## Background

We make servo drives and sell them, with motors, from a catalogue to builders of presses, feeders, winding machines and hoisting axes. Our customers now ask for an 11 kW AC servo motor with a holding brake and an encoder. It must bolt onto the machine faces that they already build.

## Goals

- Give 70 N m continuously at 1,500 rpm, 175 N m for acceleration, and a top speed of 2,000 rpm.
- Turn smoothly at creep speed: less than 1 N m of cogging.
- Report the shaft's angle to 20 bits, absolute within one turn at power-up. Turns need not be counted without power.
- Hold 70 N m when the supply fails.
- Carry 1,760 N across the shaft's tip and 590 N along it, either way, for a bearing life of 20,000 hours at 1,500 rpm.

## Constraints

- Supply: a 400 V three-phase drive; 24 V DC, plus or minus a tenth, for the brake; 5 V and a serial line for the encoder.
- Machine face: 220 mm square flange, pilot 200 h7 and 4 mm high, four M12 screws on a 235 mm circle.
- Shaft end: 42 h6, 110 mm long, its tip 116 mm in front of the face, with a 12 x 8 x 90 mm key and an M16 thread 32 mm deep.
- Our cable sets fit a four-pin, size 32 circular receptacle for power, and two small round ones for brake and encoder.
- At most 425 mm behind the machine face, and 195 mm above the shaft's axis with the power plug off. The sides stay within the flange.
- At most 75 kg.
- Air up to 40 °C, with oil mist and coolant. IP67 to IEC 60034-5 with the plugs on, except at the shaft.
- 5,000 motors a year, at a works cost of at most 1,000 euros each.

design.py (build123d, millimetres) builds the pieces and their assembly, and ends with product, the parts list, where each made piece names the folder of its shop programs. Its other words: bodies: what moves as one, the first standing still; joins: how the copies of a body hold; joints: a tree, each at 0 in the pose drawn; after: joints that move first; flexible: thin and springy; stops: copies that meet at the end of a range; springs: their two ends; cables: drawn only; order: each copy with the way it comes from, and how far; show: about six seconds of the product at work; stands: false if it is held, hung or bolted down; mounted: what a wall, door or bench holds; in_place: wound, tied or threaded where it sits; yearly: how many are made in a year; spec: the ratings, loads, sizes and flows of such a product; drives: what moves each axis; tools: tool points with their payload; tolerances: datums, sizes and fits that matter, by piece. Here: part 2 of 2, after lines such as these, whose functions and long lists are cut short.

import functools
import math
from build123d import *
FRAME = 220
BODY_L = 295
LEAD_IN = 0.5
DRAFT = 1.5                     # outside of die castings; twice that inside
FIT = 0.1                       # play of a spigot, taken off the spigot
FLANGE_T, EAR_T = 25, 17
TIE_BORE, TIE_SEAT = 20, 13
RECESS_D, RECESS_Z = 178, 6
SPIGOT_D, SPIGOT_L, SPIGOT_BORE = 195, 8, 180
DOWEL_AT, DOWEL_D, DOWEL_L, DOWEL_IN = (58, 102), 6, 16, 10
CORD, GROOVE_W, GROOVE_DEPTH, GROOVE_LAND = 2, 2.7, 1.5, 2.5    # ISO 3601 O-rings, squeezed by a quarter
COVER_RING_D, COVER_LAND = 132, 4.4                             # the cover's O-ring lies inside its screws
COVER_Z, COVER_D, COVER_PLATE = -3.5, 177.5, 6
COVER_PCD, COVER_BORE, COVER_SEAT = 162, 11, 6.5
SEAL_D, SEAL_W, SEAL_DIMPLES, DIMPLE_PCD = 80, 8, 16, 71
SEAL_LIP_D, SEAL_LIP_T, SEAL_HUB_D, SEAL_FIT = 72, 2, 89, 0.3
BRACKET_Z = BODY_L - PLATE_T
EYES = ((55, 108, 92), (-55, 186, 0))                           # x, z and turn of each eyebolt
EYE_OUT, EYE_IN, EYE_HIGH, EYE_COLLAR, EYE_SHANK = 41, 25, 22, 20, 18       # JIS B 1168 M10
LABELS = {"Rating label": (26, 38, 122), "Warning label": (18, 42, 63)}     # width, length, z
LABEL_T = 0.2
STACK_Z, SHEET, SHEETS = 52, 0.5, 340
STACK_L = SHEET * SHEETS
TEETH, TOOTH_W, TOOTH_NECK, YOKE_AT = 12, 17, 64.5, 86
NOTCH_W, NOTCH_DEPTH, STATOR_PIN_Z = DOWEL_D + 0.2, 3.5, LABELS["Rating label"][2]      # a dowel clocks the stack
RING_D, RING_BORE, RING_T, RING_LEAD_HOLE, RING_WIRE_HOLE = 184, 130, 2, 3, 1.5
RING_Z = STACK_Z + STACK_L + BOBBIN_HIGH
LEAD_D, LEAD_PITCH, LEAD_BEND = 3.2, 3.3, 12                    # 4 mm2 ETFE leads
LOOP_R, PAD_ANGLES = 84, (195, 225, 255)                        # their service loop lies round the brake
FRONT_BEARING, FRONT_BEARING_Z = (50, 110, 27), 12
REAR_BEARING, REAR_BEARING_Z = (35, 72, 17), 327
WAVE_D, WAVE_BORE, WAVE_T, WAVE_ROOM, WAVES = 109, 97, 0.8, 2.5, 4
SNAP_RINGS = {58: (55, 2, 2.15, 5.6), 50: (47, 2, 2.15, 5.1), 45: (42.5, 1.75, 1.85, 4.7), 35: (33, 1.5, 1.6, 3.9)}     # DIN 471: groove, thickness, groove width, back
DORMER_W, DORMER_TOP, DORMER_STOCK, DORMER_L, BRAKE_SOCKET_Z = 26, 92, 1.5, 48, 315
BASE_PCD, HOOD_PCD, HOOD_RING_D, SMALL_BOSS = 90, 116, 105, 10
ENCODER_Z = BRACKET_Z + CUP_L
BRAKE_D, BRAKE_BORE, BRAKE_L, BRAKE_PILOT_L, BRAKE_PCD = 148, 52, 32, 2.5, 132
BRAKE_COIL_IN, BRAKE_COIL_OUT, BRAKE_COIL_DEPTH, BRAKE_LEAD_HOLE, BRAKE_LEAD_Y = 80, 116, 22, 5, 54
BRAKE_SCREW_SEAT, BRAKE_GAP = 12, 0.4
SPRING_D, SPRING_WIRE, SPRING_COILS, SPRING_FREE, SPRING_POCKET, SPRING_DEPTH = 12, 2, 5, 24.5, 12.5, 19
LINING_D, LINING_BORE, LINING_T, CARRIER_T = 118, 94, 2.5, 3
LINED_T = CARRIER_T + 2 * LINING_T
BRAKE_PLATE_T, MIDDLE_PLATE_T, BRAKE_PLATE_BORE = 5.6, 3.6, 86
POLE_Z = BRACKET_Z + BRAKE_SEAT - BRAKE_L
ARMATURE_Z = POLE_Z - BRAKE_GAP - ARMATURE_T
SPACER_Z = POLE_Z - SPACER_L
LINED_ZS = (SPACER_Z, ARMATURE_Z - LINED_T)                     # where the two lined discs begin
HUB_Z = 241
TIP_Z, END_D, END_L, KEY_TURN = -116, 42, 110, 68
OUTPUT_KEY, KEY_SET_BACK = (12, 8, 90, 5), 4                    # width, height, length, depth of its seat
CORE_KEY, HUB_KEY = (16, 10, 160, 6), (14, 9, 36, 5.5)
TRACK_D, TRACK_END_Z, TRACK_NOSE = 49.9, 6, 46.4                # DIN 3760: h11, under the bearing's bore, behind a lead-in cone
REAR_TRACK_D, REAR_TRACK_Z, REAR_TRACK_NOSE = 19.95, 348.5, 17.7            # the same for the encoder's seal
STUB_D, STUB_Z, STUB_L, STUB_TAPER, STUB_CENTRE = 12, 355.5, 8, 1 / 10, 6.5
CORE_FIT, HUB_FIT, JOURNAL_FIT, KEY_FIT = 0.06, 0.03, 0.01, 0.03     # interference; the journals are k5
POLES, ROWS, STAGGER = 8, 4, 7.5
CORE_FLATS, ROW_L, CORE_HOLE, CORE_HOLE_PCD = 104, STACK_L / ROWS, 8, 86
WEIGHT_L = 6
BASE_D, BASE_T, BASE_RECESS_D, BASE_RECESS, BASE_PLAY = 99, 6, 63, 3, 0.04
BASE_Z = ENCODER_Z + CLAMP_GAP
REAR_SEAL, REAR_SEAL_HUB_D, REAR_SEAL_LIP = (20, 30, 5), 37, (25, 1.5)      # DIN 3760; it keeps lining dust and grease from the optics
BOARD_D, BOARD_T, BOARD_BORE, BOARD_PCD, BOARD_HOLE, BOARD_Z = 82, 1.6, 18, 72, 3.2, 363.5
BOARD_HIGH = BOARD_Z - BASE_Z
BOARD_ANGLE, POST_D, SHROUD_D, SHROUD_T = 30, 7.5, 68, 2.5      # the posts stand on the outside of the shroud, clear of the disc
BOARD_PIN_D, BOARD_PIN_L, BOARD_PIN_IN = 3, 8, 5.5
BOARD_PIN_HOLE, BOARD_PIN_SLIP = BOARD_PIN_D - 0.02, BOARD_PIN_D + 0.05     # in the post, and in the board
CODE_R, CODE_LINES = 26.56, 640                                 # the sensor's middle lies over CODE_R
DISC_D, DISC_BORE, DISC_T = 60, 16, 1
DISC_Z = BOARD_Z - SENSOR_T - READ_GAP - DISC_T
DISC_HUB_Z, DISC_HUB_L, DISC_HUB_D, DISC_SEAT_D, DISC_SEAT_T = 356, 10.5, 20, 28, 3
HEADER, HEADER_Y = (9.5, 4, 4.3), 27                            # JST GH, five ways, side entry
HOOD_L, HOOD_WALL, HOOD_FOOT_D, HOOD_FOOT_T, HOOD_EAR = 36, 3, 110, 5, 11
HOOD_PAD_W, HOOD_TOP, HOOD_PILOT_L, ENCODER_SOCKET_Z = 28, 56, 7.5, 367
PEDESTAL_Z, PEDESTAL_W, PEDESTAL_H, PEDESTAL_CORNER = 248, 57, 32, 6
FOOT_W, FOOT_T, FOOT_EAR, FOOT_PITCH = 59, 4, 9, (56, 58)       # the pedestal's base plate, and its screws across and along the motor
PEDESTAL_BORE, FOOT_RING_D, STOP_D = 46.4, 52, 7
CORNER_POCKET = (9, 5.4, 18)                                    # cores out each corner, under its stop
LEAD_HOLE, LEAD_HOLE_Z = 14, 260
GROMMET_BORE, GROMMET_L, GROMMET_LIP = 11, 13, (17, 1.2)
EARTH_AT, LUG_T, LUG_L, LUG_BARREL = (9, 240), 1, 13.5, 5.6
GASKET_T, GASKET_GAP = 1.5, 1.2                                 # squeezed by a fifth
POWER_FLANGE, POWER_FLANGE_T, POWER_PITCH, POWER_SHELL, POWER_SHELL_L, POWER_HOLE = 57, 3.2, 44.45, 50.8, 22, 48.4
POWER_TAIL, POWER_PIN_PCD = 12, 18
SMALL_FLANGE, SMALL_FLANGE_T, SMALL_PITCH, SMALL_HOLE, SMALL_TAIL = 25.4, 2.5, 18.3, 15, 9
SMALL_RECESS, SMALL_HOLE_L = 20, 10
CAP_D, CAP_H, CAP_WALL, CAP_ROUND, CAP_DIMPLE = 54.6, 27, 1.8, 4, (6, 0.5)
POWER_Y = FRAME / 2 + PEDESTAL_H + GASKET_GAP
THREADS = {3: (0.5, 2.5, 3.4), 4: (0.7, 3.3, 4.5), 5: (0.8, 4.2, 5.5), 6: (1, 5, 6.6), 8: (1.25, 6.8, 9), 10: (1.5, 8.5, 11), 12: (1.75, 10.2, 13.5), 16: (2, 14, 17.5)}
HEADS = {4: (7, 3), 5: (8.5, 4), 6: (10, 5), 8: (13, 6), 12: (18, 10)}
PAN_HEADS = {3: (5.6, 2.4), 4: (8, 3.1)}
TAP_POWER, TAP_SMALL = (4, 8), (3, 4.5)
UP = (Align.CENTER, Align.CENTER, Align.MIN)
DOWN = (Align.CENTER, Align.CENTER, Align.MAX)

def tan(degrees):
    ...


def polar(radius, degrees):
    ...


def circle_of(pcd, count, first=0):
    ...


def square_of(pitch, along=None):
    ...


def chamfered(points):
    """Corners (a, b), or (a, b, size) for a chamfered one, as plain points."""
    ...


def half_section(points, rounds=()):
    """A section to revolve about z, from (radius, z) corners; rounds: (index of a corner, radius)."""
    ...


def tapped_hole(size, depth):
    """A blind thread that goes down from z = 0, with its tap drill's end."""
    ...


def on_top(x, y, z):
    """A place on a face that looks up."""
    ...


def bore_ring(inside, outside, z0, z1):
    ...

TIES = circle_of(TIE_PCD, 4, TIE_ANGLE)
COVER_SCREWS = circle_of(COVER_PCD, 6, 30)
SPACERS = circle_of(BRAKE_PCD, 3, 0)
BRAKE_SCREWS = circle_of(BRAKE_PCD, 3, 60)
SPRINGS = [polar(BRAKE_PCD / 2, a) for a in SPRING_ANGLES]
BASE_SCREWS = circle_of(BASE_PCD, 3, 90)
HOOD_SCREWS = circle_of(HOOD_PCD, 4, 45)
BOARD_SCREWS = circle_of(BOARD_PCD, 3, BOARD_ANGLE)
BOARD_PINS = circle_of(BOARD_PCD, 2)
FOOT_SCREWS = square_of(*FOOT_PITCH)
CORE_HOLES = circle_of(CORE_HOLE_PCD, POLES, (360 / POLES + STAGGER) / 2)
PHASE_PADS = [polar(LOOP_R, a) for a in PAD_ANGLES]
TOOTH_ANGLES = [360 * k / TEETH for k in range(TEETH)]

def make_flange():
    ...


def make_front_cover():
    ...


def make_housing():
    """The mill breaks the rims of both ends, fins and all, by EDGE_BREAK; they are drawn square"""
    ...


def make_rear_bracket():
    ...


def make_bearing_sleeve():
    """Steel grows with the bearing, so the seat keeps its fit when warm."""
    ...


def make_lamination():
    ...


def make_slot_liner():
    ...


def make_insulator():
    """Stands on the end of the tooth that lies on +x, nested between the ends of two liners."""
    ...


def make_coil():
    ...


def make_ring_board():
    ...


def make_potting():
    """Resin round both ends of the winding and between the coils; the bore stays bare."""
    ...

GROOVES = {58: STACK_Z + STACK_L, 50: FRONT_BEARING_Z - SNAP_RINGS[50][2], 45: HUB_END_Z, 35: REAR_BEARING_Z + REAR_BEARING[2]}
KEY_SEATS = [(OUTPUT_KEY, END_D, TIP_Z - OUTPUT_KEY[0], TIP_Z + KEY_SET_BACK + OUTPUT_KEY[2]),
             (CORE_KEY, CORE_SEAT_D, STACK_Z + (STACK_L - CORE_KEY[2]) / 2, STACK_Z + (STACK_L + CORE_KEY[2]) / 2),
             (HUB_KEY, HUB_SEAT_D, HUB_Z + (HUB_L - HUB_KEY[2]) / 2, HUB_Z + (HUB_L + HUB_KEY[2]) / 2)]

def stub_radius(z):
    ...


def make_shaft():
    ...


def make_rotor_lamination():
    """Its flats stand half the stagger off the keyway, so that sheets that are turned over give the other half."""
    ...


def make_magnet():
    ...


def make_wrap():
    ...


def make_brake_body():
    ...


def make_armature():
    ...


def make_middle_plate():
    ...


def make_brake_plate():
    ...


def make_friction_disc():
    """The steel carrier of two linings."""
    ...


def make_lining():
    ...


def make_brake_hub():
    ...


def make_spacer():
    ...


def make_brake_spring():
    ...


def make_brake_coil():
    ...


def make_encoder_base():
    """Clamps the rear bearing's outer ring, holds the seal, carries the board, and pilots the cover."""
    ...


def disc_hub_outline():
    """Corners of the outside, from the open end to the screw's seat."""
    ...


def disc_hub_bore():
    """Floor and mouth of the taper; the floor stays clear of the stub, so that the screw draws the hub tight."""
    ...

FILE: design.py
def make_disc_hub():
    hole = THREADS[5][2] / 2
    with BuildPart() as hub:
        revolve(half_section([*disc_hub_bore(), *disc_hub_outline(), (hole, DISC_HUB_L), (hole, STUB_L)]), Axis.Z)
    return hub.part


def make_disc():
    with BuildPart() as disc:
        revolve(bore_ring(DISC_BORE, DISC_D, 0, DISC_T), Axis.Z)
    return disc.part


def make_encoder_board():
    with BuildPart() as board:
        with BuildSketch():
            Circle(BOARD_D / 2)
            Circle(BOARD_BORE / 2, mode=Mode.SUBTRACT)
            with Locations(BOARD_SCREWS):
                Circle(BOARD_HOLE / 2, mode=Mode.SUBTRACT)
            with Locations(BOARD_PINS):
                Circle(BOARD_PIN_SLIP / 2, mode=Mode.SUBTRACT)
        extrude(amount=BOARD_T)
    return board.part


def make_header():
    width, depth, high = HEADER
    with BuildPart() as header:
        Box(width, depth, high, align=UP)
        with Locations((0, 0.5, high / 2)):
            Box(width - 2, depth - 1, high - 1.5, mode=Mode.SUBTRACT)
        with Locations((0, 0.5, high - 0.5)):           # keys the plug
            Box(3, depth - 1, 1, mode=Mode.SUBTRACT)
    return header.part


def make_plug():
    width, depth, high = HEADER
    with BuildPart() as plug:
        with Locations((0, 2, high / 2)):
            Box(width - 2 + KEY_FIT, depth + 2, high - 1.5)
        with Locations((0, 2, high - 0.25)):
            Box(2.8, depth + 2, 1)
    return plug.part


def hood_room(stock=0):
    r = BASE_D / 2 - 0.3
    return half_section([(0, -stock), (r + stock * tan(DRAFT), -stock), (r - (HOOD_L - HOOD_WALL) * tan(DRAFT), HOOD_L - HOOD_WALL), (0, HOOD_L - HOOD_WALL)], [(2, 3)])


def hood_outside(stock=0):
    """Cup, foot with four ears, and the pad for the receptacle."""
    r = BASE_D / 2 + HOOD_WALL
    with BuildPart() as hood:
        with BuildSketch(Plane.XY.offset(-stock)) as foot:
            Circle(HOOD_FOOT_D / 2)
            with Locations(HOOD_SCREWS):
                Circle(HOOD_EAR / 2)
            fillet([v for v in foot.vertices() if abs(math.hypot(v.X, v.Y) - HOOD_FOOT_D / 2) < 0.01 and abs(v.Y) > 0.01], 2)
        extrude(amount=HOOD_FOOT_T + stock, taper=DRAFT)
        revolve(half_section([(0, 0), (r, 0), (r - HOOD_L * tan(DRAFT), HOOD_L), (0, HOOD_L)], [(2, 5)]), Axis.Z)
        with BuildSketch(Plane.XY.offset(-stock)):
            with Locations((0, HOOD_TOP + 1.3 - 8)):
                RectangleRounded(HOOD_PAD_W + 2, 16, 2)
        extrude(amount=HOOD_L - 1 + stock, taper=DRAFT)
    return hood.part


def make_encoder_cover():
    with BuildPart() as hood:
        add(hood_outside())
        with Locations((0, HOOD_TOP + 5, 0)):
            Box(2 * HOOD_PAD_W, 10, HOOD_L, align=UP, mode=Mode.SUBTRACT)
        revolve(hood_room(), Axis.Z, mode=Mode.SUBTRACT)
        revolve(half_section([(0, 0), (BASE_D / 2 + LEAD_IN, 0), (BASE_D / 2, LEAD_IN), (BASE_D / 2, HOOD_PILOT_L), (0, HOOD_PILOT_L)]), Axis.Z, mode=Mode.SUBTRACT)
        with Locations(HOOD_SCREWS):
            Hole(THREADS[4][2] / 2)
        with Locations(on_top(0, HOOD_TOP, ENCODER_SOCKET_Z - ENCODER_Z)):
            add(small_seat(), mode=Mode.SUBTRACT)
    return hood.part


# ======== Connectors
@functools.cache
def small_seat():
    """Under a small receptacle: its hole, the gasket's recess."""
    with BuildPart() as seat:
        Cylinder(SMALL_HOLE / 2, SMALL_HOLE_L, align=DOWN)
        Cylinder(SMALL_RECESS / 2, GASKET_GAP, align=DOWN)
        with Locations(square_of(SMALL_PITCH)):
            add(tapped_hole(*TAP_SMALL))
    return seat.part


def pedestal_pockets(stock=0):
    length, width, depth = CORNER_POCKET
    more = 2 * stock * tan(DRAFT)
    with BuildPart() as pockets:
        with BuildSketch(Plane.XY.offset(-stock)):
            with PolarLocations(POWER_PITCH / math.sqrt(2), 4, 45):
                SlotOverall(length + more, width + more, rotation=90)
        extrude(amount=depth + stock, taper=DRAFT)
        fillet(pockets.edges().group_by(Axis.Z)[-1], 1)
    return pockets.part


def pedestal_casting(stock=0):
    """Base plate with four ears, box, and the four stops that set the squeeze of the receptacle's gasket and earth its shell; stock lies under the plate."""
    with BuildPart() as box:
        with BuildSketch(Plane.XY.offset(-stock)) as plate:
            Rectangle(FOOT_W, FOOT_W)
            with Locations(FOOT_SCREWS):
                Circle(FOOT_EAR / 2)
            fillet([v for v in plate.vertices() if min(abs(abs(c) - FOOT_W / 2) for c in (v.X, v.Y)) < 0.01], 2)
        extrude(amount=FOOT_T + stock, taper=DRAFT)
        with BuildSketch(Plane.XY.offset(FOOT_T)) as walls:
            Polygon(*chamfered([(*p, PEDESTAL_CORNER) for p in square_of(PEDESTAL_W)]), align=None)
            fillet(walls.vertices(), 2)
        extrude(amount=PEDESTAL_H - FOOT_T, taper=1)
        with Locations([(x, y, PEDESTAL_H) for x, y in square_of(POWER_PITCH)]):
            Cone(STOP_D / 2, STOP_D / 2 - 0.1, GASKET_GAP, align=UP)
        lean = (POWER_HOLE - PEDESTAL_BORE) / 2 / PEDESTAL_H
        with Locations((0, 0, -stock)):
            Cone(PEDESTAL_BORE / 2 - stock * lean, POWER_HOLE / 2, PEDESTAL_H + stock, align=UP, mode=Mode.SUBTRACT)
        add(pedestal_pockets(stock), mode=Mode.SUBTRACT)
    return box.part


def make_pedestal():
    """Screwed down on the housing, bare metal on bare metal, over an O-ring."""
    with BuildPart() as pedestal:
        add(pedestal_casting())
        revolve(bore_ring(FOOT_RING_D - GROOVE_W, FOOT_RING_D + GROOVE_W, 0, GROOVE_DEPTH), Axis.Z, mode=Mode.SUBTRACT)
        with Locations(FOOT_SCREWS):
            Hole(THREADS[4][2] / 2)
        with Locations([(x, y, PEDESTAL_H + GASKET_GAP) for x, y in square_of(POWER_PITCH)]):
            add(tapped_hole(*TAP_POWER), mode=Mode.SUBTRACT)
    return pedestal.part


def socket_flange(side, bore, pitch, hole):
    with BuildSketch() as flange:
        RectangleRounded(side, side, side / 12)
        Circle(bore / 2, mode=Mode.SUBTRACT)
        with Locations(square_of(pitch)):
            Circle(hole / 2, mode=Mode.SUBTRACT)
    return flange.sketch


POWER_GASKET = (POWER_FLANGE - 1, POWER_HOLE, POWER_PITCH, STOP_D + 0.4)
SMALL_GASKET = (SMALL_HOLE + 0.2, SMALL_RECESS - 1)


def make_power_gasket():
    with BuildPart() as gasket:
        extrude(socket_flange(*POWER_GASKET), GASKET_T)
    return gasket.part


def make_small_gasket():
    with BuildPart() as gasket:
        revolve(bore_ring(*SMALL_GASKET, 0, GASKET_T), Axis.Z)
    return gasket.part


def receptacle(side, thick, pitch, screw, shell, length, hole, tail, pins, pin_d):
    """A flanged circular receptacle: keyed shell with pins above z = 0, solder cups below."""
    wall = shell / 16
    with BuildPart() as socket:
        extrude(socket_flange(side, hole - 2, pitch, THREADS[screw][2]), thick)
        revolve(half_section([(0, -tail * 0.6), (hole / 2 - 0.4, -tail * 0.6, LEAD_IN), (hole / 2 - 0.4, thick), (shell / 2, thick), (shell / 2, thick + length, LEAD_IN),
                              (shell / 2 - wall, thick + length), (shell / 2 - wall, thick + 4), (0, thick + 4)]), Axis.Z)
        with Locations((0, shell / 2 - wall, thick + 4)):
            Box(wall, wall, length - 5, align=UP)
        with Locations([(x, y, -tail) for x, y in pins]):
            Cylinder(pin_d / 2, tail + thick + length - 4, align=UP)
    return socket.part


POWER_PINS = circle_of(POWER_PIN_PCD, 4)
BRAKE_PINS = circle_of(5, 2)
ENCODER_PINS = [(2.2 * (k - (n - 1) / 2), y) for n, y in ((3, -2.4), (4, 0), (3, 2.4)) for k in range(n)]


def make_power_receptacle():
    return receptacle(POWER_FLANGE, POWER_FLANGE_T, POWER_PITCH, 4, POWER_SHELL, POWER_SHELL_L, POWER_HOLE, POWER_TAIL, POWER_PINS, 5.7)


def make_brake_receptacle():
    return receptacle(SMALL_FLANGE, SMALL_FLANGE_T, SMALL_PITCH, 3, 19, 16, SMALL_HOLE, SMALL_TAIL, BRAKE_PINS, 1.6)


def make_encoder_receptacle():
    return receptacle(SMALL_FLANGE, SMALL_FLANGE_T, SMALL_PITCH, 3, 19, 16, SMALL_HOLE, SMALL_TAIL, ENCODER_PINS, 1)


def cap_outside():
    r = CAP_D / 2
    return half_section([(0, 0), (r, 0), (r - CAP_H * tan(0.6), CAP_H), (0, CAP_H)], [(2, CAP_ROUND)])


def cap_room():
    """Soft, and a little smaller than the shell that it grips."""
    r, roof = POWER_SHELL / 2 - 0.1, CAP_H - CAP_WALL
    return half_section([(0, 0), (r, 0), (r - roof * tan(0.6), roof), (0, roof)], [(2, CAP_ROUND - CAP_WALL)])


def make_cap():
    with BuildPart() as cap:
        revolve(cap_outside(), Axis.Z)
        revolve(cap_room(), Axis.Z, mode=Mode.SUBTRACT)
        with Locations((0, 0, CAP_H)):
            Cone(CAP_DIMPLE[0] / 2 - CAP_DIMPLE[1], CAP_DIMPLE[0] / 2, CAP_DIMPLE[1], align=DOWN, mode=Mode.SUBTRACT)
    return cap.part


def make_earth_lug():
    with BuildPart() as lug:
        with BuildSketch():
            Circle(4.75)
            Rectangle(4, LUG_L, align=UP[1:])
            Circle(2.65, mode=Mode.SUBTRACT)
        extrude(amount=LUG_T)
        with Locations((0, LUG_L, LUG_BARREL / 2 + 0.1)):
            Cylinder(LUG_BARREL / 2, 7, rotation=(90, 0, 0), align=UP)
    return lug.part


def make_grommet():
    r, bore, (lip, high) = LEAD_HOLE / 2 + 0.15, GROMMET_BORE / 2, GROMMET_LIP
    with BuildPart() as grommet:
        revolve(half_section([(bore, -GROMMET_L), (r, -GROMMET_L), (r, 0), (lip / 2, 0), (lip / 2, high), (bore, high)], [(0, 0.8), (5, 0.8)]), Axis.Z)
    return grommet.part


# ======== Standard parts
@functools.cache
def socket_screw(d, length):
    head, key = HEADS[d]
    with BuildPart() as screw:
        revolve(half_section([(0, -length), (d / 2, -length, min(0.6, 0.12 * d)), (d / 2, 0), (head / 2, 0), (head / 2, d, 0.09 * d), (0, d)]), Axis.Z)
        with BuildSketch(Plane.XY.offset(d)):
            RegularPolygon(key / 2, 6, major_radius=False)
        extrude(amount=-0.55 * d, mode=Mode.SUBTRACT)
    return screw.part


@functools.cache
def pan_screw(d, length):
    head, high = PAN_HEADS[d]
    with BuildPart() as screw:
        revolve(half_section([(0, -length), (d / 2, -length, 0.12 * d), (d / 2, 0), (head / 2, 0), (head / 2, high), (0, high)], [(4, 0.55 * high)]), Axis.Z)
        with BuildSketch(Plane.XY.offset(high)):
            Rectangle(0.5 * head, 0.2 * d)
            Rectangle(0.2 * d, 0.5 * head)
        extrude(amount=-0.6 * high, mode=Mode.SUBTRACT)
    return screw.part


WASHER_T = 0.5


def washer(bore, outside):
    with BuildPart() as ring:
        revolve(bore_ring(bore, outside, 0, WASHER_T), Axis.Z)
    return ring.part


def dowel_pin(d, length):
    with BuildPart() as dowel:
        revolve(half_section([(0, 0), (d / 2, 0, d / 10), (d / 2, length, d / 10), (0, length)]), Axis.Z)
    return dowel.part


def bearing_ring(bore, outside, width, inner):
    """One ring of a shielded deep-groove bearing: the inner one with the balls, the outer one with its raceway and shields."""
    r, big = bore / 2, outside / 2
    land, pitch, ball = 0.3 * (big - r), (r + big) / 2, 0.3 * (big - r)
    with BuildPart() as ring:
        if inner:
            revolve(half_section([(r, 0, 1), (r + land, 0), (r + land, width), (r, width, 1)]), Axis.Z)
            with Locations((0, 0, width / 2)), PolarLocations(pitch, 8):
                Sphere(ball)
        else:
            shield = r + land + 0.1
            revolve(half_section([(shield, 0.6), (big - 0.7 * land, 0.6), (big - 0.7 * land, 0), (big, 0, 1), (big, width, 1), (big - 0.7 * land, width), (big - 0.7 * land, width - 0.6),
                                  (shield, width - 0.6), (shield, width - 1.4), (big - land, width - 1.4), (big - land, 1.4), (shield, 1.4)]), Axis.Z)
            with Locations((0, 0, width / 2)):
                Torus(pitch, ball + 0.02, mode=Mode.SUBTRACT)
    return ring.part


def snap_ring(size):
    groove, thick, _, back = SNAP_RINGS[size]
    with BuildPart() as ring:
        with BuildSketch():
            with Locations((0, -back / 4)):
                Circle(groove / 2 + 0.75 * back)
            with Locations([(side * 0.8 * back, groove / 2 + 0.55 * back) for side in (-1, 1)]):
                Circle(0.62 * back)
                Circle(1.25, mode=Mode.SUBTRACT)
            Circle(groove / 2, mode=Mode.SUBTRACT)
            Rectangle(0.5 * back, size, align=UP[1:], mode=Mode.SUBTRACT)
        extrude(amount=thick)
    return ring.part


def o_ring(middle):
    with BuildPart() as ring:
        Torus(middle / 2, CORD / 2)
    return ring.part


def make_wave_washer():
    """Drawn 0.2 into the cover and the bearing; they squeeze it by 4, for 270 N of preload."""
    rise = (WAVE_ROOM + 0.4 - WAVE_T) / 2
    with BuildPart() as washer:
        with BuildLine() as rims:
            for d in (WAVE_BORE, WAVE_D):
                Spline([(*polar(d / 2, 45 * k / WAVES), rise * math.cos(k * math.pi / 4) - WAVE_T / 2) for k in range(8 * WAVES)], periodic=True)
        add(Solid.extrude(Face.make_surface_from_curves(*rims.edges()), (0, 0, WAVE_T)))
    return washer.part


def make_seal():
    """Both lips run behind the shaft's lead-in cone."""
    r, shaft = (SEAL_D + SEAL_FIT) / 2, TRACK_D / 2
    with BuildPart() as seal:
        revolve(half_section([(shaft, 2.6), (shaft + 1.5, 0.6), (shaft + 3, 0.6), (shaft + 5.5, 0), (r, 0, LEAD_IN), (r, SEAL_W, LEAD_IN), (r - 2.2, SEAL_W), (r - 2.2, 2.6), (shaft + 3.5, 2.6),
                              (shaft + 3.5, SEAL_W - 0.6), (shaft + 1, SEAL_W - 0.6), (shaft - 0.2, SEAL_W - 2), (shaft + 1.2, 3.2)]), Axis.Z)
        with PolarLocations(DIMPLE_PCD / 2, SEAL_DIMPLES):
            Cylinder(1.75, 0.9, align=UP, mode=Mode.SUBTRACT)
    return seal.part


def make_encoder_seal():
    """Its lip looks toward the bearing."""
    r, shaft, width = (REAR_SEAL[1] + SEAL_FIT) / 2, REAR_TRACK_D / 2, REAR_SEAL[2]
    with BuildPart() as seal:
        revolve(half_section([(shaft + 1, width), (shaft - 0.2, 1.6), (shaft + 0.7, 0.5), (shaft + 2.2, 0.5), (shaft + 2.2, width - 1.5), (r - 1.4, width - 1.5), (r - 1.4, 0), (r, 0, 0.3),
                              (r, width, LEAD_IN)]), Axis.Z)
    return seal.part


def parallel_key(key, square_end=False):
    """DIN 6885: lies along z from 0, on x = 0."""
    width, height, length, _ = key
    with BuildPart() as bar:
        with BuildSketch(Plane((0, 0, length / 2), x_dir=(0, 0, 1), z_dir=(1, 0, 0))):
            SlotOverall(length, width)
            if square_end:
                Rectangle(length / 2, width, align=(Align.MAX, Align.CENTER))
        extrude(amount=height)
        chamfer(bar.edges().group_by(Axis.X)[-1], 0.4)
    return bar.part


def make_eyebolt():
    wire = (EYE_OUT - EYE_IN) / 4
    with BuildPart() as eye:
        revolve(half_section([(0, -EYE_SHANK), (5, -EYE_SHANK, 1), (5, 0), (EYE_COLLAR / 2, 0), (EYE_COLLAR / 2, 4), (6.5, 7.5), (0, 8.5)], [(4, 2)]), Axis.Z)
        with Locations((0, 0, EYE_HIGH)):
            Torus(EYE_IN / 2 + wire, wire, rotation=(90, 0, 0))
    return eye.part


def label(name):
    with BuildPart() as film:
        with BuildSketch():
            RectangleRounded(*LABELS[name][:2], 1.5)
        extrude(amount=LABEL_T)
    return film.part


def make_balance_weight():
    with BuildPart() as putty:
        Cylinder(CORE_HOLE / 2, WEIGHT_L, align=UP)
    return putty.part


# ======== Places
MOTOR = Plane((0, 0, FRAME / 2), x_dir=(-1, 0, 0), z_dir=(0, 1, 0)).location
ROTOR = MOTOR * Rot(0, 0, KEY_TURN)
OVER = Rot(180, 0, 0)
TOP = FRAME / 2
RING_ON_SPIGOT = SPIGOT_D - FIT - 2 * GROOVE_DEPTH + CORD
GROOVE_MIDDLE = GROOVE_LAND + GROOVE_W / 2
ROW_TURNS = [STAGGER / 2 * (1 if row < ROWS / 2 else -1) for row in range(ROWS)]


def at(z, x=0, y=0):
    return MOTOR * Pos(x, y, z)


def turning(z):
    return ROTOR * Pos(0, 0, z)


def above(y, z, x=0):
    return MOTOR * on_top(x, y, z)


def key_place(seat):
    key, d, _, end = seat
    return ROTOR * Pos(d / 2 - key[3], 0, end - key[2])


if __name__ == "__main__":
    lamination, liner, insulator, coil = make_lamination(), make_slot_liner(), make_insulator(), make_coil()
    rotor_sheet, magnet, wrap, weight = make_rotor_lamination(), make_magnet(), make_wrap(), make_balance_weight()
    spring, spacer, carrier, lining = make_brake_spring(), make_spacer(), make_friction_disc(), make_lining()
    dowel, board_pin, eyebolt = dowel_pin(DOWEL_D, DOWEL_L), dowel_pin(BOARD_PIN_D, BOARD_PIN_L), make_eyebolt()
    housing_ring, small_gasket = o_ring(RING_ON_SPIGOT), make_small_gasket()
    small_sockets = [above(DORMER_TOP, BRAKE_SOCKET_Z), above(HOOD_TOP, ENCODER_SOCKET_Z)]
    pedestal, earth = above(TOP, PEDESTAL_Z), above(TOP, EARTH_AT[1], EARTH_AT[0]) * Rot(0, 0, 90)
    assembly = Compound(children=[
        at(FLANGE_T) * make_housing(),  # Housing-1
        at(0) * make_flange(),  # Flange-1
        at(COVER_Z) * make_front_cover(),  # Front cover-1
        at(BRACKET_Z) * make_rear_bracket(),  # Rear bracket-1

        at(REAR_BEARING_Z) * make_bearing_sleeve(),  # Bearing sleeve-1
        at(COVER_Z) * make_seal(),  # Shaft seal-1
        at(RECESS_Z + GROOVE_DEPTH - CORD / 2) * o_ring(COVER_RING_D),  # Cover O-ring-1
        *[at(z) * housing_ring for z in (FLANGE_T + GROOVE_MIDDLE, BRACKET_Z - GROOVE_MIDDLE)],  # Housing O-ring
        *[at(z, *DOWEL_AT) * dowel for z in (FLANGE_T + DOWEL_IN - DOWEL_L, BRACKET_Z - DOWEL_IN)],  # Dowel
        above(TOP - DOWEL_L, STATOR_PIN_Z) * dowel,  # Stator pin-1
        *[at(TIE_SEAT, *p) * OVER * socket_screw(12, 35) for p in TIES],  # Flange screw
        *[at(BODY_L, *p) * socket_screw(8, 30) for p in TIES],  # Bracket screw
        *[at(COVER_Z + COVER_SEAT, *p) * OVER * socket_screw(6, 12) for p in COVER_SCREWS],  # Cover screw
        *[above(TOP, z, x) * Rot(0, 0, turn) * eyebolt for x, z, turn in EYES],  # Eyebolt
        above(TOP, LABELS["Rating label"][2]) * label("Rating label"),  # Rating label-1
        above(TOP, LABELS["Warning label"][2]) * label("Warning label"),  # Warning label-1

        *[at(STACK_Z + k * SHEET) * lamination for k in range(SHEETS)],  # Lamination
        *[at(STACK_Z) * Rot(0, 0, a + 180 / TEETH) * liner for a in TOOTH_ANGLES],  # Slot liner
        *[end * Rot(0, 0, a) * insulator for end in (at(STACK_Z) * OVER, at(STACK_Z + STACK_L)) for a in TOOTH_ANGLES],  # Tooth insulator
        *[at(STACK_Z + STACK_L / 2) * Rot(0, 0, a) * coil for a in TOOTH_ANGLES],  # Stator coil
        at(RING_Z) * make_ring_board(),  # Ring board-1
        at(STACK_Z) * make_potting(),  # Potting-1

        turning(0) * make_shaft(),  # Shaft-1
        key_place(KEY_SEATS[0]) * parallel_key(OUTPUT_KEY, square_end=True),  # Output key-1
        key_place(KEY_SEATS[1]) * parallel_key(CORE_KEY),  # Core key-1
        key_place(KEY_SEATS[2]) * parallel_key(HUB_KEY),  # Hub key-1
        *[(turning(STACK_Z + k * SHEET) if k < SHEETS / 2 else turning(STACK_Z + (k + 1) * SHEET) * OVER) * rotor_sheet for k in range(SHEETS)],  # Rotor lamination
        *[turning(STACK_Z + (row + 0.5) * ROW_L) * Rot(0, 0, turn + 360 * k / POLES) * Pos(CORE_FLATS / 2, 0, 0) * magnet for row, turn in enumerate(ROW_TURNS) for k in range(POLES)],  # Magnet
        *[turning(STACK_Z + (row + 1) * ROW_L) * Rot(0, 0, ROW_TURNS[row]) * wrap for row in (0, 2)],  # Magnet wrap
        *[end * Pos(*CORE_HOLES[0]) * weight for end in (turning(STACK_Z), turning(STACK_Z + STACK_L) * OVER)],  # Balance weight

        turning(FRONT_BEARING_Z) * bearing_ring(*FRONT_BEARING, inner=True),  # Front bearing inner ring-1
        at(FRONT_BEARING_Z) * bearing_ring(*FRONT_BEARING, inner=False),  # Front bearing outer ring-1
        turning(REAR_BEARING_Z) * bearing_ring(*REAR_BEARING, inner=True),  # Rear bearing inner ring-1
        at(REAR_BEARING_Z) * bearing_ring(*REAR_BEARING, inner=False),  # Rear bearing outer ring-1
        at(FRONT_BEARING_Z - WAVE_ROOM / 2) * make_wave_washer(),  # Wave washer-1
        turning(FRONT_BEARING_Z - SNAP_RINGS[50][1]) * snap_ring(50),  # Front snap ring-1
        turning(GROOVES[58]) * snap_ring(58),  # Core snap ring-1
        turning(GROOVES[45]) * snap_ring(45),  # Hub snap ring-1
        turning(GROOVES[35]) * snap_ring(35),  # Rear snap ring-1

        at(POLE_Z) * make_brake_body(),  # Brake body-1
        at(POLE_Z + 1) * make_brake_coil(),  # Brake coil-1
        *[at(POLE_Z - BRAKE_GAP, *p) * spring for p in SPRINGS],  # Brake spring
        *[at(SPACER_Z, *p) * spacer for p in SPACERS],  # Brake spacer
        at(ARMATURE_Z) * make_armature(),  # Armature-1
        *[turning(z + LINING_T) * carrier for z in LINED_ZS],  # Friction disc
        *[turning(z + behind) * lining for z in LINED_ZS for behind in (0, LINING_T + CARRIER_T)],  # Brake lining
        at(SPACER_Z + LINED_T) * make_middle_plate(),  # Middle plate-1
        at(SPACER_Z - BRAKE_PLATE_T) * make_brake_plate(),  # Brake plate-1
        turning(HUB_Z) * make_brake_hub(),  # Brake hub-1
        *[at(SPACER_Z - BRAKE_PLATE_T, *p) * OVER * socket_screw(6, 45) for p in SPACERS],  # Plate screw
        *[at(POLE_Z + BRAKE_SCREW_SEAT, *p) * OVER * socket_screw(6, 30) for p in BRAKE_SCREWS],  # Brake screw

        at(BASE_Z) * make_encoder_base(),  # Encoder base-1
        at(BASE_Z + BASE_RECESS) * make_encoder_seal(),  # Encoder seal-1
        *[at(BOARD_Z - BOARD_PIN_IN, *p) * board_pin for p in BOARD_PINS],  # Board pin
        *[at(BASE_Z + BASE_T, *p) * socket_screw(4, 14) for p in BASE_SCREWS],  # Base screw
        turning(DISC_HUB_Z) * make_disc_hub(),  # Disc hub-1
        turning(DISC_Z) * make_disc(),  # Code disc-1
        turning(DISC_HUB_Z + DISC_HUB_L) * socket_screw(5, 14),  # Hub screw-1
        at(BOARD_Z) * make_encoder_board(),  # Encoder board-1
        *[at(BOARD_Z + BOARD_T, *p) * pan_screw(3, 8) for p in BOARD_SCREWS],  # Board screw
        at(BOARD_Z + BOARD_T, 0, HEADER_Y) * make_header(),  # Encoder header-1
        at(BOARD_Z + BOARD_T, 0, HEADER_Y) * make_plug(),  # Encoder plug-1
        at(ENCODER_Z - GROOVE_DEPTH + CORD / 2) * o_ring(HOOD_RING_D),  # Encoder O-ring-1
        at(ENCODER_Z) * make_encoder_cover(),  # Encoder cover-1
        *[at(ENCODER_Z + HOOD_FOOT_T, *p) * socket_screw(4, 12) for p in HOOD_SCREWS],  # Encoder cover screw

        above(TOP, LEAD_HOLE_Z) * make_grommet(),  # Lead grommet-1
        pedestal * make_pedestal(),  # Pedestal-1
        pedestal * Pos(0, 0, GROOVE_DEPTH - CORD / 2) * o_ring(FOOT_RING_D),  # Pedestal O-ring-1
        *[pedestal * Pos(*p, FOOT_T) * socket_screw(4, 12) for p in FOOT_SCREWS],  # Foot screw
        earth * make_earth_lug(),  # Earth lug-1
        earth * Pos(0, 0, LUG_T) * washer(5.3, 10),  # Earth washer-1
        earth * Pos(0, 0, LUG_T + WASHER_T) * socket_screw(5, 8),  # Earth screw-1
        above(POWER_Y - GASKET_GAP, PEDESTAL_Z) * make_power_gasket(),  # Power gasket-1
        above(POWER_Y, PEDESTAL_Z) * make_power_receptacle(),  # Power receptacle-1
        *[above(POWER_Y + POWER_FLANGE_T, PEDESTAL_Z) * Pos(*p) * pan_screw(4, 10) for p in square_of(POWER_PITCH)],  # Power receptacle screw
        above(POWER_Y + POWER_FLANGE_T, PEDESTAL_Z) * make_cap(),  # Cap-1
        *[seat * Pos(0, 0, -GASKET_GAP) * small_gasket for seat in small_sockets],  # Small gasket
        small_sockets[0] * make_brake_receptacle(),  # Brake receptacle-1
        small_sockets[1] * make_encoder_receptacle(),  # Encoder receptacle-1
        *[seat * Pos(*p, SMALL_FLANGE_T) * pan_screw(3, 6) for seat in small_sockets for p in square_of(SMALL_PITCH)],  # Small receptacle screw
    ])


# ======== Product
def copies(name, count, first=1):
    return [f"{name}-{k}" for k in range(first, first + count)]


def point(x, y, z):
    """From the motor frame to the product's."""
    return [-x, z, y + FRAME / 2]


def way(x, y, z):
    return [-x, z, y]


def put(names, direction, travel):
    return {"put": [names] if isinstance(names, str) else names, "from": direction, "travel": travel}


def outward(degrees):
    return way(*polar(1, degrees), 0)


def wire(d, colour, *points):
    return {"d": d, "finish": f"{colour} plastic", "through": [["frame", point(*p), way(*heading)] for p, heading in points]}


def made(folder, material, finish):
    return {"folder": folder, "material": material, "finish": finish}


FRONT, REAR, ABOVE, BELOW = [0, -1, 0], [0, 1, 0], [0, 0, 1], [0, 0, -1]
UPWARD, DOWNWARD, FORWARD, REARWARD = (0, 1, 0), (0, -1, 0), (0, 0, -1), (0, 0, 1)
BLACK, SHEET_NAMES, MAGNET_NAMES = "#232323 paint", copies("Lamination", SHEETS), copies("Magnet", ROWS * POLES)
CORE_NAMES, LINING_NAMES = copies("Rotor lamination", SHEETS), copies("Brake lining", 4)
CUP_Y = POWER_Y - POWER_TAIL


def phase_lead(colour, k, pin):
    """From its pad round the brake, through the cleats and up through the grommet to its solder cup.
    Out of the cleats and led across the empty bore, it has over 100 mm to spare: the receptacle is soldered outside the pedestal, and the slack drawn back."""
    z, (x, forward) = LEAD_HOLE_Z + (1 - k) * LEAD_PITCH, POWER_PINS[pin]
    bend = math.degrees(math.asin(LEAD_BEND / (LOOP_R + LEAD_BEND)))
    angles = [PAD_ANGLES[k] + math.degrees(LEAD_BEND / LOOP_R), *range(PAD_ANGLES[k] + 30, 360 + 90 - 30, 30), 360 + 90 - bend]
    rise, back = CUP_Y - TOP, PEDESTAL_Z - forward - z
    return wire(LEAD_D, colour, ((*PHASE_PADS[k], RING_Z + RING_T), REARWARD), ((*PHASE_PADS[k], z - LEAD_BEND), REARWARD),
                *(((*polar(LOOP_R, a), z), (*polar(1, a + 90), 0)) for a in angles), ((0, LEAD_BEND / tan(bend), z), UPWARD), ((0, TOP, z), UPWARD),
                ((x / 2, TOP + rise / 2, z + back / 2), (x, (rise ** 2 - x ** 2 - back ** 2) / (2 * rise), back)), ((x, CUP_Y, z + back), UPWARD))


def earth_lead():
    """Loops once round the inside of the pedestal, which lets the receptacle be lifted by 80 mm."""
    r, high, (x, forward) = PEDESTAL_BORE / 2 - LEAD_D, CUP_Y - 10, POWER_PINS[1]
    return wire(LEAD_D, "green", ((EARTH_AT[0] - LUG_L, TOP + LUG_BARREL / 2, EARTH_AT[1]), (-1, 0, 0)), ((2.5 - r, TOP + 6, PEDESTAL_Z + 4), (0, 0.2, 1)), ((0, high - 1, PEDESTAL_Z + r), (1, 0.1, 0)),
                ((r, high, PEDESTAL_Z + 1), FORWARD), ((x + 10, high, PEDESTAL_Z - forward), (-1, 0, 0)), ((x, CUP_Y, PEDESTAL_Z - forward), UPWARD))


def brake_lead(colour, x):
    """Loops behind the brake, away from all that turns."""
    back, over = POLE_Z + BRAKE_L, BRAKE_D / 2 + 2
    return wire(1.6, colour, ((x, DORMER_TOP - SMALL_TAIL, BRAKE_SOCKET_Z), DOWNWARD), ((x, over, back - 2), REARWARD), ((x, over, back + 4), REARWARD),
                ((x, (over + BRAKE_LEAD_Y) / 2, back + 15), DOWNWARD), ((x / 2.5, BRAKE_LEAD_Y, back + 4), FORWARD), ((x / 2.5, BRAKE_LEAD_Y, POLE_Z + BRAKE_COIL_DEPTH), FORWARD))


def encoder_lead(colour, k, pin):
    """Folded behind the board: 50 mm of slack lets the cover come off before the plug is drawn."""
    lane, (x, forward), bend = 1.25 * (k - 2), ENCODER_PINS[pin], 2.8
    cup, plug_y, plug_z = HOOD_TOP - SMALL_TAIL, HEADER_Y + HEADER[1] + 1, BOARD_Z + BOARD_T + HEADER[2] / 2
    near, far, low = plug_z + 2 * bend, plug_z + 4 * bend, HEADER_Y - 10
    return wire(0.9, colour, ((x, cup, ENCODER_SOCKET_Z - forward), DOWNWARD), ((lane, cup - 4, near - 1), REARWARD), ((lane, cup - 10, far), DOWNWARD), ((lane, low, far), DOWNWARD),
                ((lane, low - bend, near + bend), FORWARD), ((lane, low, near), UPWARD), ((lane, plug_y + 2, near), UPWARD), ((lane, plug_y + 2 + bend, plug_z + bend), FORWARD),
                ((lane, plug_y + 2, plug_z), DOWNWARD), ((lane, plug_y, plug_z), DOWNWARD))


product = {
    "name": "AC servo motor, 220 mm frame, 11 kW, with brake and encoder",
    "yearly": 5000,
    "pieces": {
        "Housing": made("housing", "aluminium 6063-T6", BLACK),
        "Flange": made("flange", "cast iron", "#dadbd8 turned metal"),
        "Front cover": made("front_cover", "aluminium A380", "#9aa0a4 paint"),
        "Rear bracket": made("rear_bracket", "aluminium A380", BLACK),
        "Bearing sleeve": made("bearing_sleeve", "steel C45", "steel"),
        "Lamination": made("lamination", "electrical steel M400-50A", "steel"),
        "Tooth insulator": made("tooth_insulator", "PBT-GF30 V0", "#d9c9a0 plastic"),
        "Ring board": made("ring_board", "FR4", "green plastic"),
        "Shaft": made("shaft", "steel C45", "steel"),
        "Rotor lamination": made("rotor_lamination", "electrical steel M400-50A", "steel"),
        "Brake body": made("brake_body", "mild steel S235", "blackened steel"),
        "Armature": made("armature", "mild steel S235", "steel"),
        "Brake plate": made("brake_plate", "steel C45", "steel"),
        "Middle plate": made("middle_plate", "steel C45", "steel"),
        "Friction disc": made("friction_disc", "steel C45", "steel"),
        "Brake hub": made("brake_hub", "sintered steel", "steel"),
        "Brake spacer": made("brake_spacer", "free-cutting steel 11SMnPb30", "steel"),
        "Brake spring": made("brake_spring", "spring steel", "steel"),
        "Encoder base": made("encoder_base", "aluminium A380", "aluminium"),
        "Disc hub": made("disc_hub", "stainless steel 430", "stainless steel"),     # ferritic: it grows with the glass that is glued on it
        "Encoder board": made("encoder_board", "FR4", "green plastic"),
        "Encoder cover": made("encoder_cover", "aluminium A380", BLACK),
        "Pedestal": made("pedestal", "aluminium A380", BLACK),
        "Power gasket": made("power_gasket", "rubber NBR", "black rubber"),
        "Small gasket": made("small_gasket", "rubber NBR", "black rubber"),
        "Cap": made("cap", "TPE", "black plastic"),

        # Wire, paper, resin, tape and putty are bought as stock and formed in the shop; each is drawn as one solid
        "Stator coil": {"bought": "enamelled copper wire 1.18 mm, class H, 82 turns wound on the tooth", "material": "copper", "finish": "copper", "grams": 330},
        "Slot liner": {"bought": "aramid slot insulation paper 0.25 mm", "material": "aramid paper", "finish": "#efe6c8 plastic", "grams": 3.6},
        "Potting": {"bought": "filled epoxy casting resin, class F", "material": "epoxy resin", "finish": "#e6e3da plastic", "grams": 1010},
        "Magnet": {"bought": "NdFeB N38UH loaf magnet 38 x 42 x 6.2", "material": "neodymium", "finish": "nickel", "grams": 59},     # north and south outward in turn
        "Magnet wrap": {"bought": "resin-bonded glass banding tape", "material": "glass fibre", "finish": "#b9a56e plastic", "grams": 28},
        "Balance weight": {"bought": "epoxy balancing putty", "material": "epoxy resin", "finish": "red plastic", "grams": 0.7},
        "Brake coil": {"bought": "enamelled copper wire 0.6 mm, 880 turns, potted: brake coil 24 V 35 W", "material": "copper", "finish": "copper", "grams": 720},
        "Brake lining": {"bought": "moulded friction lining ring 118 x 94 x 2.5, asbestos-free, static friction 0.4 at least", "material": "friction lining", "finish": "#5b4634 plastic", "grams": 19},
        "Front bearing inner ring": {"bought": "deep-groove ball bearing 6310-2Z/C3 50 x 110 x 27", "material": "bearing steel 100Cr6", "finish": "steel", "grams": 330},
        "Front bearing outer ring": {"bought": "deep-groove ball bearing 6310-2Z/C3 50 x 110 x 27", "material": "bearing steel 100Cr6", "finish": "steel", "grams": 750},
        "Rear bearing inner ring": {"bought": "deep-groove ball bearing 6207-2Z/C3 35 x 72 x 17", "material": "bearing steel 100Cr6", "finish": "steel", "grams": 90},
        "Rear bearing outer ring": {"bought": "deep-groove ball bearing 6207-2Z/C3 35 x 72 x 17", "material": "bearing steel 100Cr6", "finish": "steel", "grams": 200},
        "Wave washer": {"bought": "bearing preload wave washer 97 x 109 x 0.8, 4 waves, 6.5 high when free", "material": "spring steel", "finish": "blackened steel", "grams": 12, "flexible": True},
        "Front snap ring": {"bought": "circlip DIN 471 50 x 2", "material": "spring steel", "finish": "blackened steel", "grams": 10, "flexible": True},
        "Core snap ring": {"bought": "circlip DIN 471 58 x 2", "material": "spring steel", "finish": "blackened steel", "grams": 12.6, "flexible": True},
        "Hub snap ring": {"bought": "circlip DIN 471 45 x 1.75", "material": "spring steel", "finish": "blackened steel", "grams": 7.5, "flexible": True},
        "Rear snap ring": {"bought": "circlip DIN 471 35 x 1.5", "material": "spring steel", "finish": "blackened steel", "grams": 4, "flexible": True},
        "Output key": {"bought": "parallel key DIN 6885 AB 12 x 8 x 90", "material": "steel C45", "finish": "steel", "grams": 67},
        "Core key": {"bought": "parallel key DIN 6885 A 16 x 10 x 160", "material": "steel C45", "finish": "steel", "grams": 197},
        "Hub key": {"bought": "parallel key DIN 6885 A 14 x 9 x 36", "material": "steel C45", "finish": "steel", "grams": 33},
        "Shaft seal": {"bought": "radial shaft seal DIN 3760 AS 50 x 80 x 8, FKM", "material": "rubber FKM", "finish": "black rubber", "grams": 35},
        "Encoder seal": {"bought": "radial shaft seal DIN 3760 A 20 x 30 x 5, FKM", "material": "rubber FKM", "finish": "#5a3a2a rubber", "grams": 3},
        "Pedestal O-ring": {"bought": "ORING 50x2"},
        "Cover O-ring": {"bought": "ORING 130x2"},
        "Housing O-ring": {"bought": "ORING 190x2"},
        "Encoder O-ring": {"bought": "ORING 103x2"},
        "Code disc": {"bought": f"reflective glass code disc {DISC_D} x {DISC_BORE} x {DISC_T}, {CODE_LINES} lines at radius {CODE_R} and the sensor's absolute track", "material": "glass", "finish": "chrome", "grams": 6.6},
        "Encoder header": {"bought": "connector header JST GH SM05B-GHS-TB", "material": "PA6", "finish": "#e9e2cf plastic", "grams": 0.2},
        "Encoder plug": {"bought": "connector plug JST GH GHR-05V-S", "material": "PBT-GF30", "finish": "white plastic", "grams": 0.2},
        "Power receptacle": {"bought": "circular connector receptacle MS3102A32-17P, 4 pins, 500 V 80 A, conductive black zinc plating", "material": "aluminium", "finish": "#2d2e28 plated metal", "grams": 130},
        "Brake receptacle": {"bought": "circular connector receptacle CM10-R2P, 2 pins, 24 V 10 A", "material": "zinc", "finish": "nickel", "grams": 20},
        "Encoder receptacle": {"bought": "circular connector receptacle CM10-R10P, 10 pins, 5 V 3 A", "material": "zinc", "finish": "nickel", "grams": 20},
        "Earth lug": {"bought": "earth ring terminal M5, 4 to 6 mm2", "material": "copper", "finish": "tin", "grams": 2},
        "Lead grommet": {"bought": "sleeve grommet 11 x 14 x 13", "material": "silicone", "finish": "black rubber", "grams": 1.1},
        "Eyebolt": {"bought": "eyebolt JIS B 1168 M10", "material": "steel", "finish": "zinc steel", "grams": 62,
                    "threads": [{"male": True, "d": 10, "pitch": 1.5, "from": [0, 0, 0], "to": [0, 0, -EYE_SHANK]}]},
        "Rating label": {"bought": "self-adhesive polyester label 26 x 38", "material": "PET", "finish": "white plastic", "grams": 0.3},
        "Warning label": {"bought": "self-adhesive polyester label 18 x 42", "material": "PET", "finish": "#ece8d8 plastic", "grams": 0.2},
        "Dowel": {"bought": "ISO2338 6x16"},
        "Stator pin": {"bought": "ISO2338 6x16"},
        "Board pin": {"bought": "ISO2338 3x8"},
        "Flange screw": {"bought": "ISO4762 M12x35", "finish": "blackened steel"},
        "Bracket screw": {"bought": "ISO4762 M8x30", "finish": "blackened steel"},
        "Cover screw": {"bought": "ISO4762 M6x12", "finish": "blackened steel"},
        "Plate screw": {"bought": "ISO4762 M6x45", "finish": "blackened steel"},
        "Brake screw": {"bought": "ISO4762 M6x30", "finish": "blackened steel"},
        "Base screw": {"bought": "ISO4762 M4x14"},
        "Encoder cover screw": {"bought": "ISO4762 M4x12", "finish": "blackened steel"},
        "Hub screw": {"bought": "ISO4762 M5x14"},
        "Foot screw": {"bought": "ISO4762 M4x12", "finish": "zinc steel"},
        "Earth screw": {"bought": "ISO4762 M5x8"},
        "Board screw": {"bought": "ISO7045 M3x8"},
        "Earth washer": {"bought": "DIN137 M5"},
        "Power receptacle screw": {"bought": "ISO7045 M4x10", "finish": "zinc steel"},
        "Small receptacle screw": {"bought": "ISO7045 M3x6", "finish": "zinc steel"},
    },
    # The friction discs and the middle plate also float along the shaft, and share the brake's gap
    "bodies": {
        "frame": [],
        "rotor": ["Shaft-1", "Output key-1", "Core key-1", "Hub key-1", *CORE_NAMES, *MAGNET_NAMES, *copies("Magnet wrap", 2), *copies("Balance weight", 2),
                  "Front bearing inner ring-1", "Rear bearing inner ring-1", "Front snap ring-1", "Core snap ring-1", "Hub snap ring-1", "Rear snap ring-1", "Brake hub-1",
                  *copies("Friction disc", 2), *LINING_NAMES, "Disc hub-1", "Code disc-1", "Hub screw-1"],
        "armature": ["Armature-1"],
    },
    "joins": [
        *[[a, b, "glue"] for names in (SHEET_NAMES, CORE_NAMES) for a, b in zip(names, names[1:])],        # baked bonding varnish
        *[[name, "Housing-1", "press"] for name in SHEET_NAMES],                # shrunk on
        ["Bearing sleeve-1", "Rear bracket-1", "press"],
        *[[name, "Ring board-1", "solder"] for name in copies("Stator coil", TEETH)],
        *[["Potting-1", name, "glue"] for name in (SHEET_NAMES[0], SHEET_NAMES[-1], "Ring board-1", *copies("Stator coil", TEETH), *copies("Tooth insulator", 2 * TEETH))],
        *[[name, "Shaft-1", "press"] for name in (*CORE_NAMES, "Brake hub-1", "Front bearing inner ring-1", "Rear bearing inner ring-1", "Output key-1", "Core key-1", "Hub key-1")],
        *[[name, CORE_NAMES[int((k // POLES + 0.5) * SHEETS / ROWS)], "glue"] for k, name in enumerate(MAGNET_NAMES)],     # glued to all the sheets under it
        *[[name, f"Magnet wrap-{k // (2 * POLES) + 1}", "glue"] for k, name in enumerate(MAGNET_NAMES)],
        ["Balance weight-1", CORE_NAMES[0], "glue"], ["Balance weight-2", CORE_NAMES[-1], "glue"],
        *[[name, f"Friction disc-{k // 2 + 1}", "glue"] for k, name in enumerate(LINING_NAMES)],
        ["Code disc-1", "Disc hub-1", "glue"],
        ["Brake coil-1", "Brake body-1", "glue"],
        ["Shaft seal-1", "Front cover-1", "press"],
        *[[name, "Encoder base-1", "press"] for name in ("Encoder seal-1", *copies("Board pin", 2))],
        *[[name, "Housing-1", "press"] for name in (*copies("Dowel", 2), "Stator pin-1", "Lead grommet-1")],       # the stator pin goes in with sealant
        ["Encoder header-1", "Encoder board-1", "solder"], ["Encoder plug-1", "Encoder header-1", "press"],      # the plug latches
        ["Cap-1", "Power receptacle-1", "press"],
        ["Rating label-1", "Housing-1", "glue"], ["Warning label-1", "Housing-1", "glue"],
    ],
    "joints": [
        {"name": "brake", "type": "slide", "on": "frame", "moves": "armature", "at": point(0, 0, ARMATURE_Z), "axis": REAR, "range": [0, BRAKE_GAP]},
        {"name": "shaft", "type": "hinge", "on": "frame", "moves": "rotor", "at": point(0, 0, FRONT_BEARING_Z + FRONT_BEARING[2] / 2), "axis": REAR, "after": {"brake": BRAKE_GAP}},
    ],
    "stops": [{"joint": "brake", "at": 0, "between": ["Armature-1", LINING_NAMES[-1]]}, {"joint": "brake", "at": BRAKE_GAP, "between": ["Armature-1", "Brake body-1"]}],
    "springs": [{"copy": name, "from": ["frame", point(*p, POLE_Z + SPRING_DEPTH)], "to": ["armature", point(*p, POLE_Z - BRAKE_GAP)]} for name, p in zip(copies("Brake spring", len(SPRINGS)), SPRINGS)],
    # 82 turns at 4.1 mWb a tooth: 70 N m at 26 A, 175 N m at 70 A; 340 V at 2,000 rpm. The twelve coils and all the magnets are the drive
    "drives": [{"joint": "shaft", "by": ["Stator coil-1", "Magnet-1"], "rated": 70, "peak": 175, "speed": 12000, "brake": True}],
    "tools": [{"on": "Shaft-1", "at": point(0, 0, TIP_Z), "payload_kg": 180}],      # 1,760 N across the shaft's tip
    # Supply. The drive stands in its own cabinet with the fuses, the overload model and the brake's suppressor; its stop input cuts the power stage and drops the brake relay.
    #   400 V three-phase from the drive, 26 A rated, 70 A peak: power receptacle A, B, C -> three 4 mm2 leads -> ring board -> twelve coils, four in parallel a phase, in star
    #   Earth: power receptacle D -> 4 mm2 lead -> lug on its own screw in the housing. Seats and joint faces are masked from paint: four screws clamp the pedestal's
    #     milled base on the housing, four more the receptacle's plated flange on the pedestal's stops, and flange, bracket and covers are bonded in the same way
    #   24 V DC from the brake relay, 1.5 A: brake receptacle 1, 2 -> two 0.5 mm2 leads -> brake coil
    #   5 V DC from the drive, 0.1 A: encoder receptacle -> 5 V, 0 V, serial pair and shield -> keyed plug -> encoder board, which reads the absolute angle at power-up
    #     and stores its offset to the poles
    "cables": [
        phase_lead("red", 0, 3), phase_lead("white", 1, 0), phase_lead("blue", 2, 2), earth_lead(),
        *[brake_lead(colour, x) for colour, (x, _) in zip(("red", "black"), BRAKE_PINS)],
        *[encoder_lead(colour, k, pin) for k, (colour, pin) in enumerate((("red", 3), ("black", 4), ("green", 8), ("blue", 5), ("white", 6)))],
    ],
    # Every screw goes in with medium thread locker, but for the earth screw, which has a spring washer
    "order": [
        {"group": "stator", "steps": [
            {"put": SHEET_NAMES[:1]},
            *[put(name, REAR, 2) for name in SHEET_NAMES[1:]],
            put(copies("Slot liner", TEETH), REAR, STACK_L + 10),
            put(copies("Tooth insulator", TEETH), FRONT, 15),
            put(copies("Tooth insulator", TEETH, TEETH + 1), REAR, 15),
            {"put": copies("Stator coil", TEETH), "in_place": "wound"},
            put("Ring board-1", REAR, 10),
            {"put": ["Potting-1"], "in_place": "poured"}]},
        {"group": "rotor core", "steps": [{"put": CORE_NAMES[:1]}, *[put(name, REAR, 2) for name in CORE_NAMES[1:]]]},
        {"group": "rotor", "steps": [
            {"put": ["Shaft-1"]},
            put(["Core key-1", "Hub key-1"], outward(KEY_TURN), 20),
            put("@rotor core", REAR, 320), put("Core snap ring-1", REAR, 150),
            *[put(MAGNET_NAMES[half * 2 * POLES + k::POLES][:2], outward(KEY_TURN + ROW_TURNS[2 * half] + 360 * k / POLES), 15) for half in range(2) for k in range(POLES)],
            {"put": copies("Magnet wrap", 2), "in_place": "wound"},
            put("Balance weight-1", FRONT, 180), put("Balance weight-2", REAR, 150),
            put("Brake hub-1", REAR, 130), put("Hub snap ring-1", REAR, 90),
            put(["Front bearing inner ring-1", "Front bearing outer ring-1"], FRONT, 160), put("Front snap ring-1", FRONT, 135)]},
        *[{"group": f"lined disc {k + 1}", "steps": [{"put": [f"Friction disc-{k + 1}"]}, put(LINING_NAMES[2 * k], FRONT, 5), put(LINING_NAMES[2 * k + 1], REAR, 5)]} for k in range(2)],
        # A splined mandrel centres and clocks both discs while the plate is screwed down
        {"group": "brake", "steps": [
            {"put": ["Brake body-1"]},
            put("Brake coil-1", FRONT, 25), put(copies("Brake spring", len(SPRINGS)), FRONT, 25), put(copies("Brake spacer", 3), FRONT, 10),
            put("Armature-1", FRONT, 35), put("@lined disc 2", FRONT, 25), put("Middle plate-1", FRONT, 15), put("@lined disc 1", FRONT, 15),
            put("Brake plate-1", FRONT, 10), put(copies("Plate screw", 3), FRONT, 50)]},
        {"group": "rear end", "steps": [
            {"put": ["Rear bracket-1"]},
            put("Bearing sleeve-1", REAR, 25), put("Housing O-ring-2", FRONT, 12), put("@brake", FRONT, 60), put(copies("Brake screw", 3), FRONT, 90),
            put("Small gasket-1", ABOVE, 25), put("Brake receptacle-1", ABOVE, 30), put(copies("Small receptacle screw", 4), ABOVE, 30)]},
        {"group": "bearing clamp", "steps": [{"put": ["Encoder base-1"]}, put("Encoder seal-1", FRONT, 15), put(copies("Board pin", 2), REAR, 10)]},
        # The rear end meets the rotor on the bench, with 24 V on the brake, so that the free discs find the hub's teeth as the shaft is turned
        {"group": "rotor with rear end", "steps": [
            {"put": ["@rotor"]},
            put("@rear end", REAR, 120), put(["Rear bearing inner ring-1", "Rear bearing outer ring-1"], REAR, 40), put("Rear snap ring-1", REAR, 25),
            put("@bearing clamp", REAR, 25), put(copies("Base screw", 3), REAR, 30)]},
        {"group": "front end", "steps": [{"put": ["Flange-1"]}, put("Housing O-ring-1", REAR, 18), put("Cover O-ring-1", FRONT, 15)]},
        {"group": "cover", "steps": [{"put": ["Front cover-1"]}, put("Shaft seal-1", FRONT, 12)]},
        # The disc is centred on a mandrel with the shaft's taper; on the motor, the sensor measures what runout is left and corrects it
        # The hub's screw takes 1 N m, on the mandrel as on the motor, so that the taper doesn't stretch the glued glass
        {"group": "code wheel", "steps": [{"put": ["Disc hub-1"]}, put("Code disc-1", REAR, 10)]},
        {"group": "board", "steps": [{"put": ["Encoder board-1"]}, put("Encoder header-1", REAR, 5)]},
        {"group": "encoder lid", "steps": [
            {"put": ["Encoder cover-1"]},
            put("Small gasket-2", ABOVE, 10), put("Encoder receptacle-1", ABOVE, 15), put(copies("Small receptacle screw", 4, 5), ABOVE, 30)]},
        {"group": "pedestal", "steps": [{"put": ["Pedestal-1"]}, put("Pedestal O-ring-1", BELOW, 5)]},
        {"put": ["Housing-1"]},
        put("@stator", REAR, 255), put("Stator pin-1", ABOVE, 20), put("Lead grommet-1", ABOVE, 15), put("Dowel-1", FRONT, 15), put("Dowel-2", REAR, 15),
        # The power leads are soldered and laid into their cleats while the bore is still open
        put("Earth lug-1", ABOVE, 18), put("Earth washer-1", ABOVE, 18), put("Earth screw-1", ABOVE, 25),
        put("@pedestal", ABOVE, 15), put(copies("Foot screw", 4), ABOVE, 45),
        put("Power gasket-1", ABOVE, 5), put("Power receptacle-1", ABOVE, 20), put(copies("Power receptacle screw", 4), ABOVE, 40),
        put("@front end", FRONT, 20), put(copies("Flange screw", 4), FRONT, 55),
        # A guide holds the shaft by both its centres against the magnets' pull, until the front bearing and the bracket's spigot are home
        put("@rotor with rear end", REAR, 410), put(copies("Bracket screw", 4), REAR, 95),
        put("Wave washer-1", FRONT, 135), put("@cover", FRONT, 130), put(copies("Cover screw", 6), FRONT, 25),
        put("@code wheel", REAR, 20), put("Hub screw-1", REAR, 25), put("@board", REAR, 10), put(copies("Board screw", 3), REAR, 15),
        put("Encoder plug-1", ABOVE, 8),
        put("Encoder O-ring-1", REAR, 28), put("@encoder lid", REAR, 30), put(copies("Encoder cover screw", 4), REAR, 45),
        put("Cap-1", ABOVE, 25), put(["Rating label-1", "Warning label-1"], ABOVE, 5), put(copies("Eyebolt", 2), ABOVE, 25), put("Output key-1", outward(KEY_TURN), 15),
    ],
    "show": [
        {"move": {"brake": BRAKE_GAP}, "seconds": 0.4},
        {"move": {"shaft": 90}, "seconds": 0.6}, {"move": {"shaft": 180}, "seconds": 0.6},
        {"move": {"shaft": 1080}, "seconds": 2.2}, {"move": {"shaft": 0}, "seconds": 2},
        {"move": {"brake": 0}, "seconds": 0.4},
    ],
    # The hub's taper and seat and the tops of the posts set the sensor's gap; the shaft's taper is gauged from the rear bearing's shoulder
    "tolerances": {
        "Disc hub": {"features": [{"at": [stub_radius(DISC_HUB_Z + STUB_L / 2), 0, STUB_L / 2], "size": "JS7"}, {"at": [DISC_HUB_D / 2, 0, DISC_Z - DISC_HUB_Z], "place": 0.05}]},
        "Encoder base": {"features": [{"at": [x + POST_D / 3, y, BOARD_HIGH], "place": 0.05} for x, y in BOARD_SCREWS + BOARD_PINS]},
    },
    "stands": False, "mounted": ["Flange-1"],
    "spec": {
        "grams": 65000, "size": [FRAME, ENCODER_Z + HOOD_L - TIP_Z, None], "volts": 400, "watts": 11000, "ip": 67,       # but for the shaft's seal, and with the plugs on
        "mates": [["Flange-1", "PCD 235"], ["Shaft-1", "M16"]],
        "loads": [{"on": "Shaft-1", "newtons": 1760, "way": [0, 0, -1], "at": point(0, 0, TIP_Z)}, {"on": "Shaft-1", "newtons": 590, "way": REAR, "at": point(0, 0, TIP_Z)},
                  {"joint": "shaft", "newton_metres": 175}],
    },
}
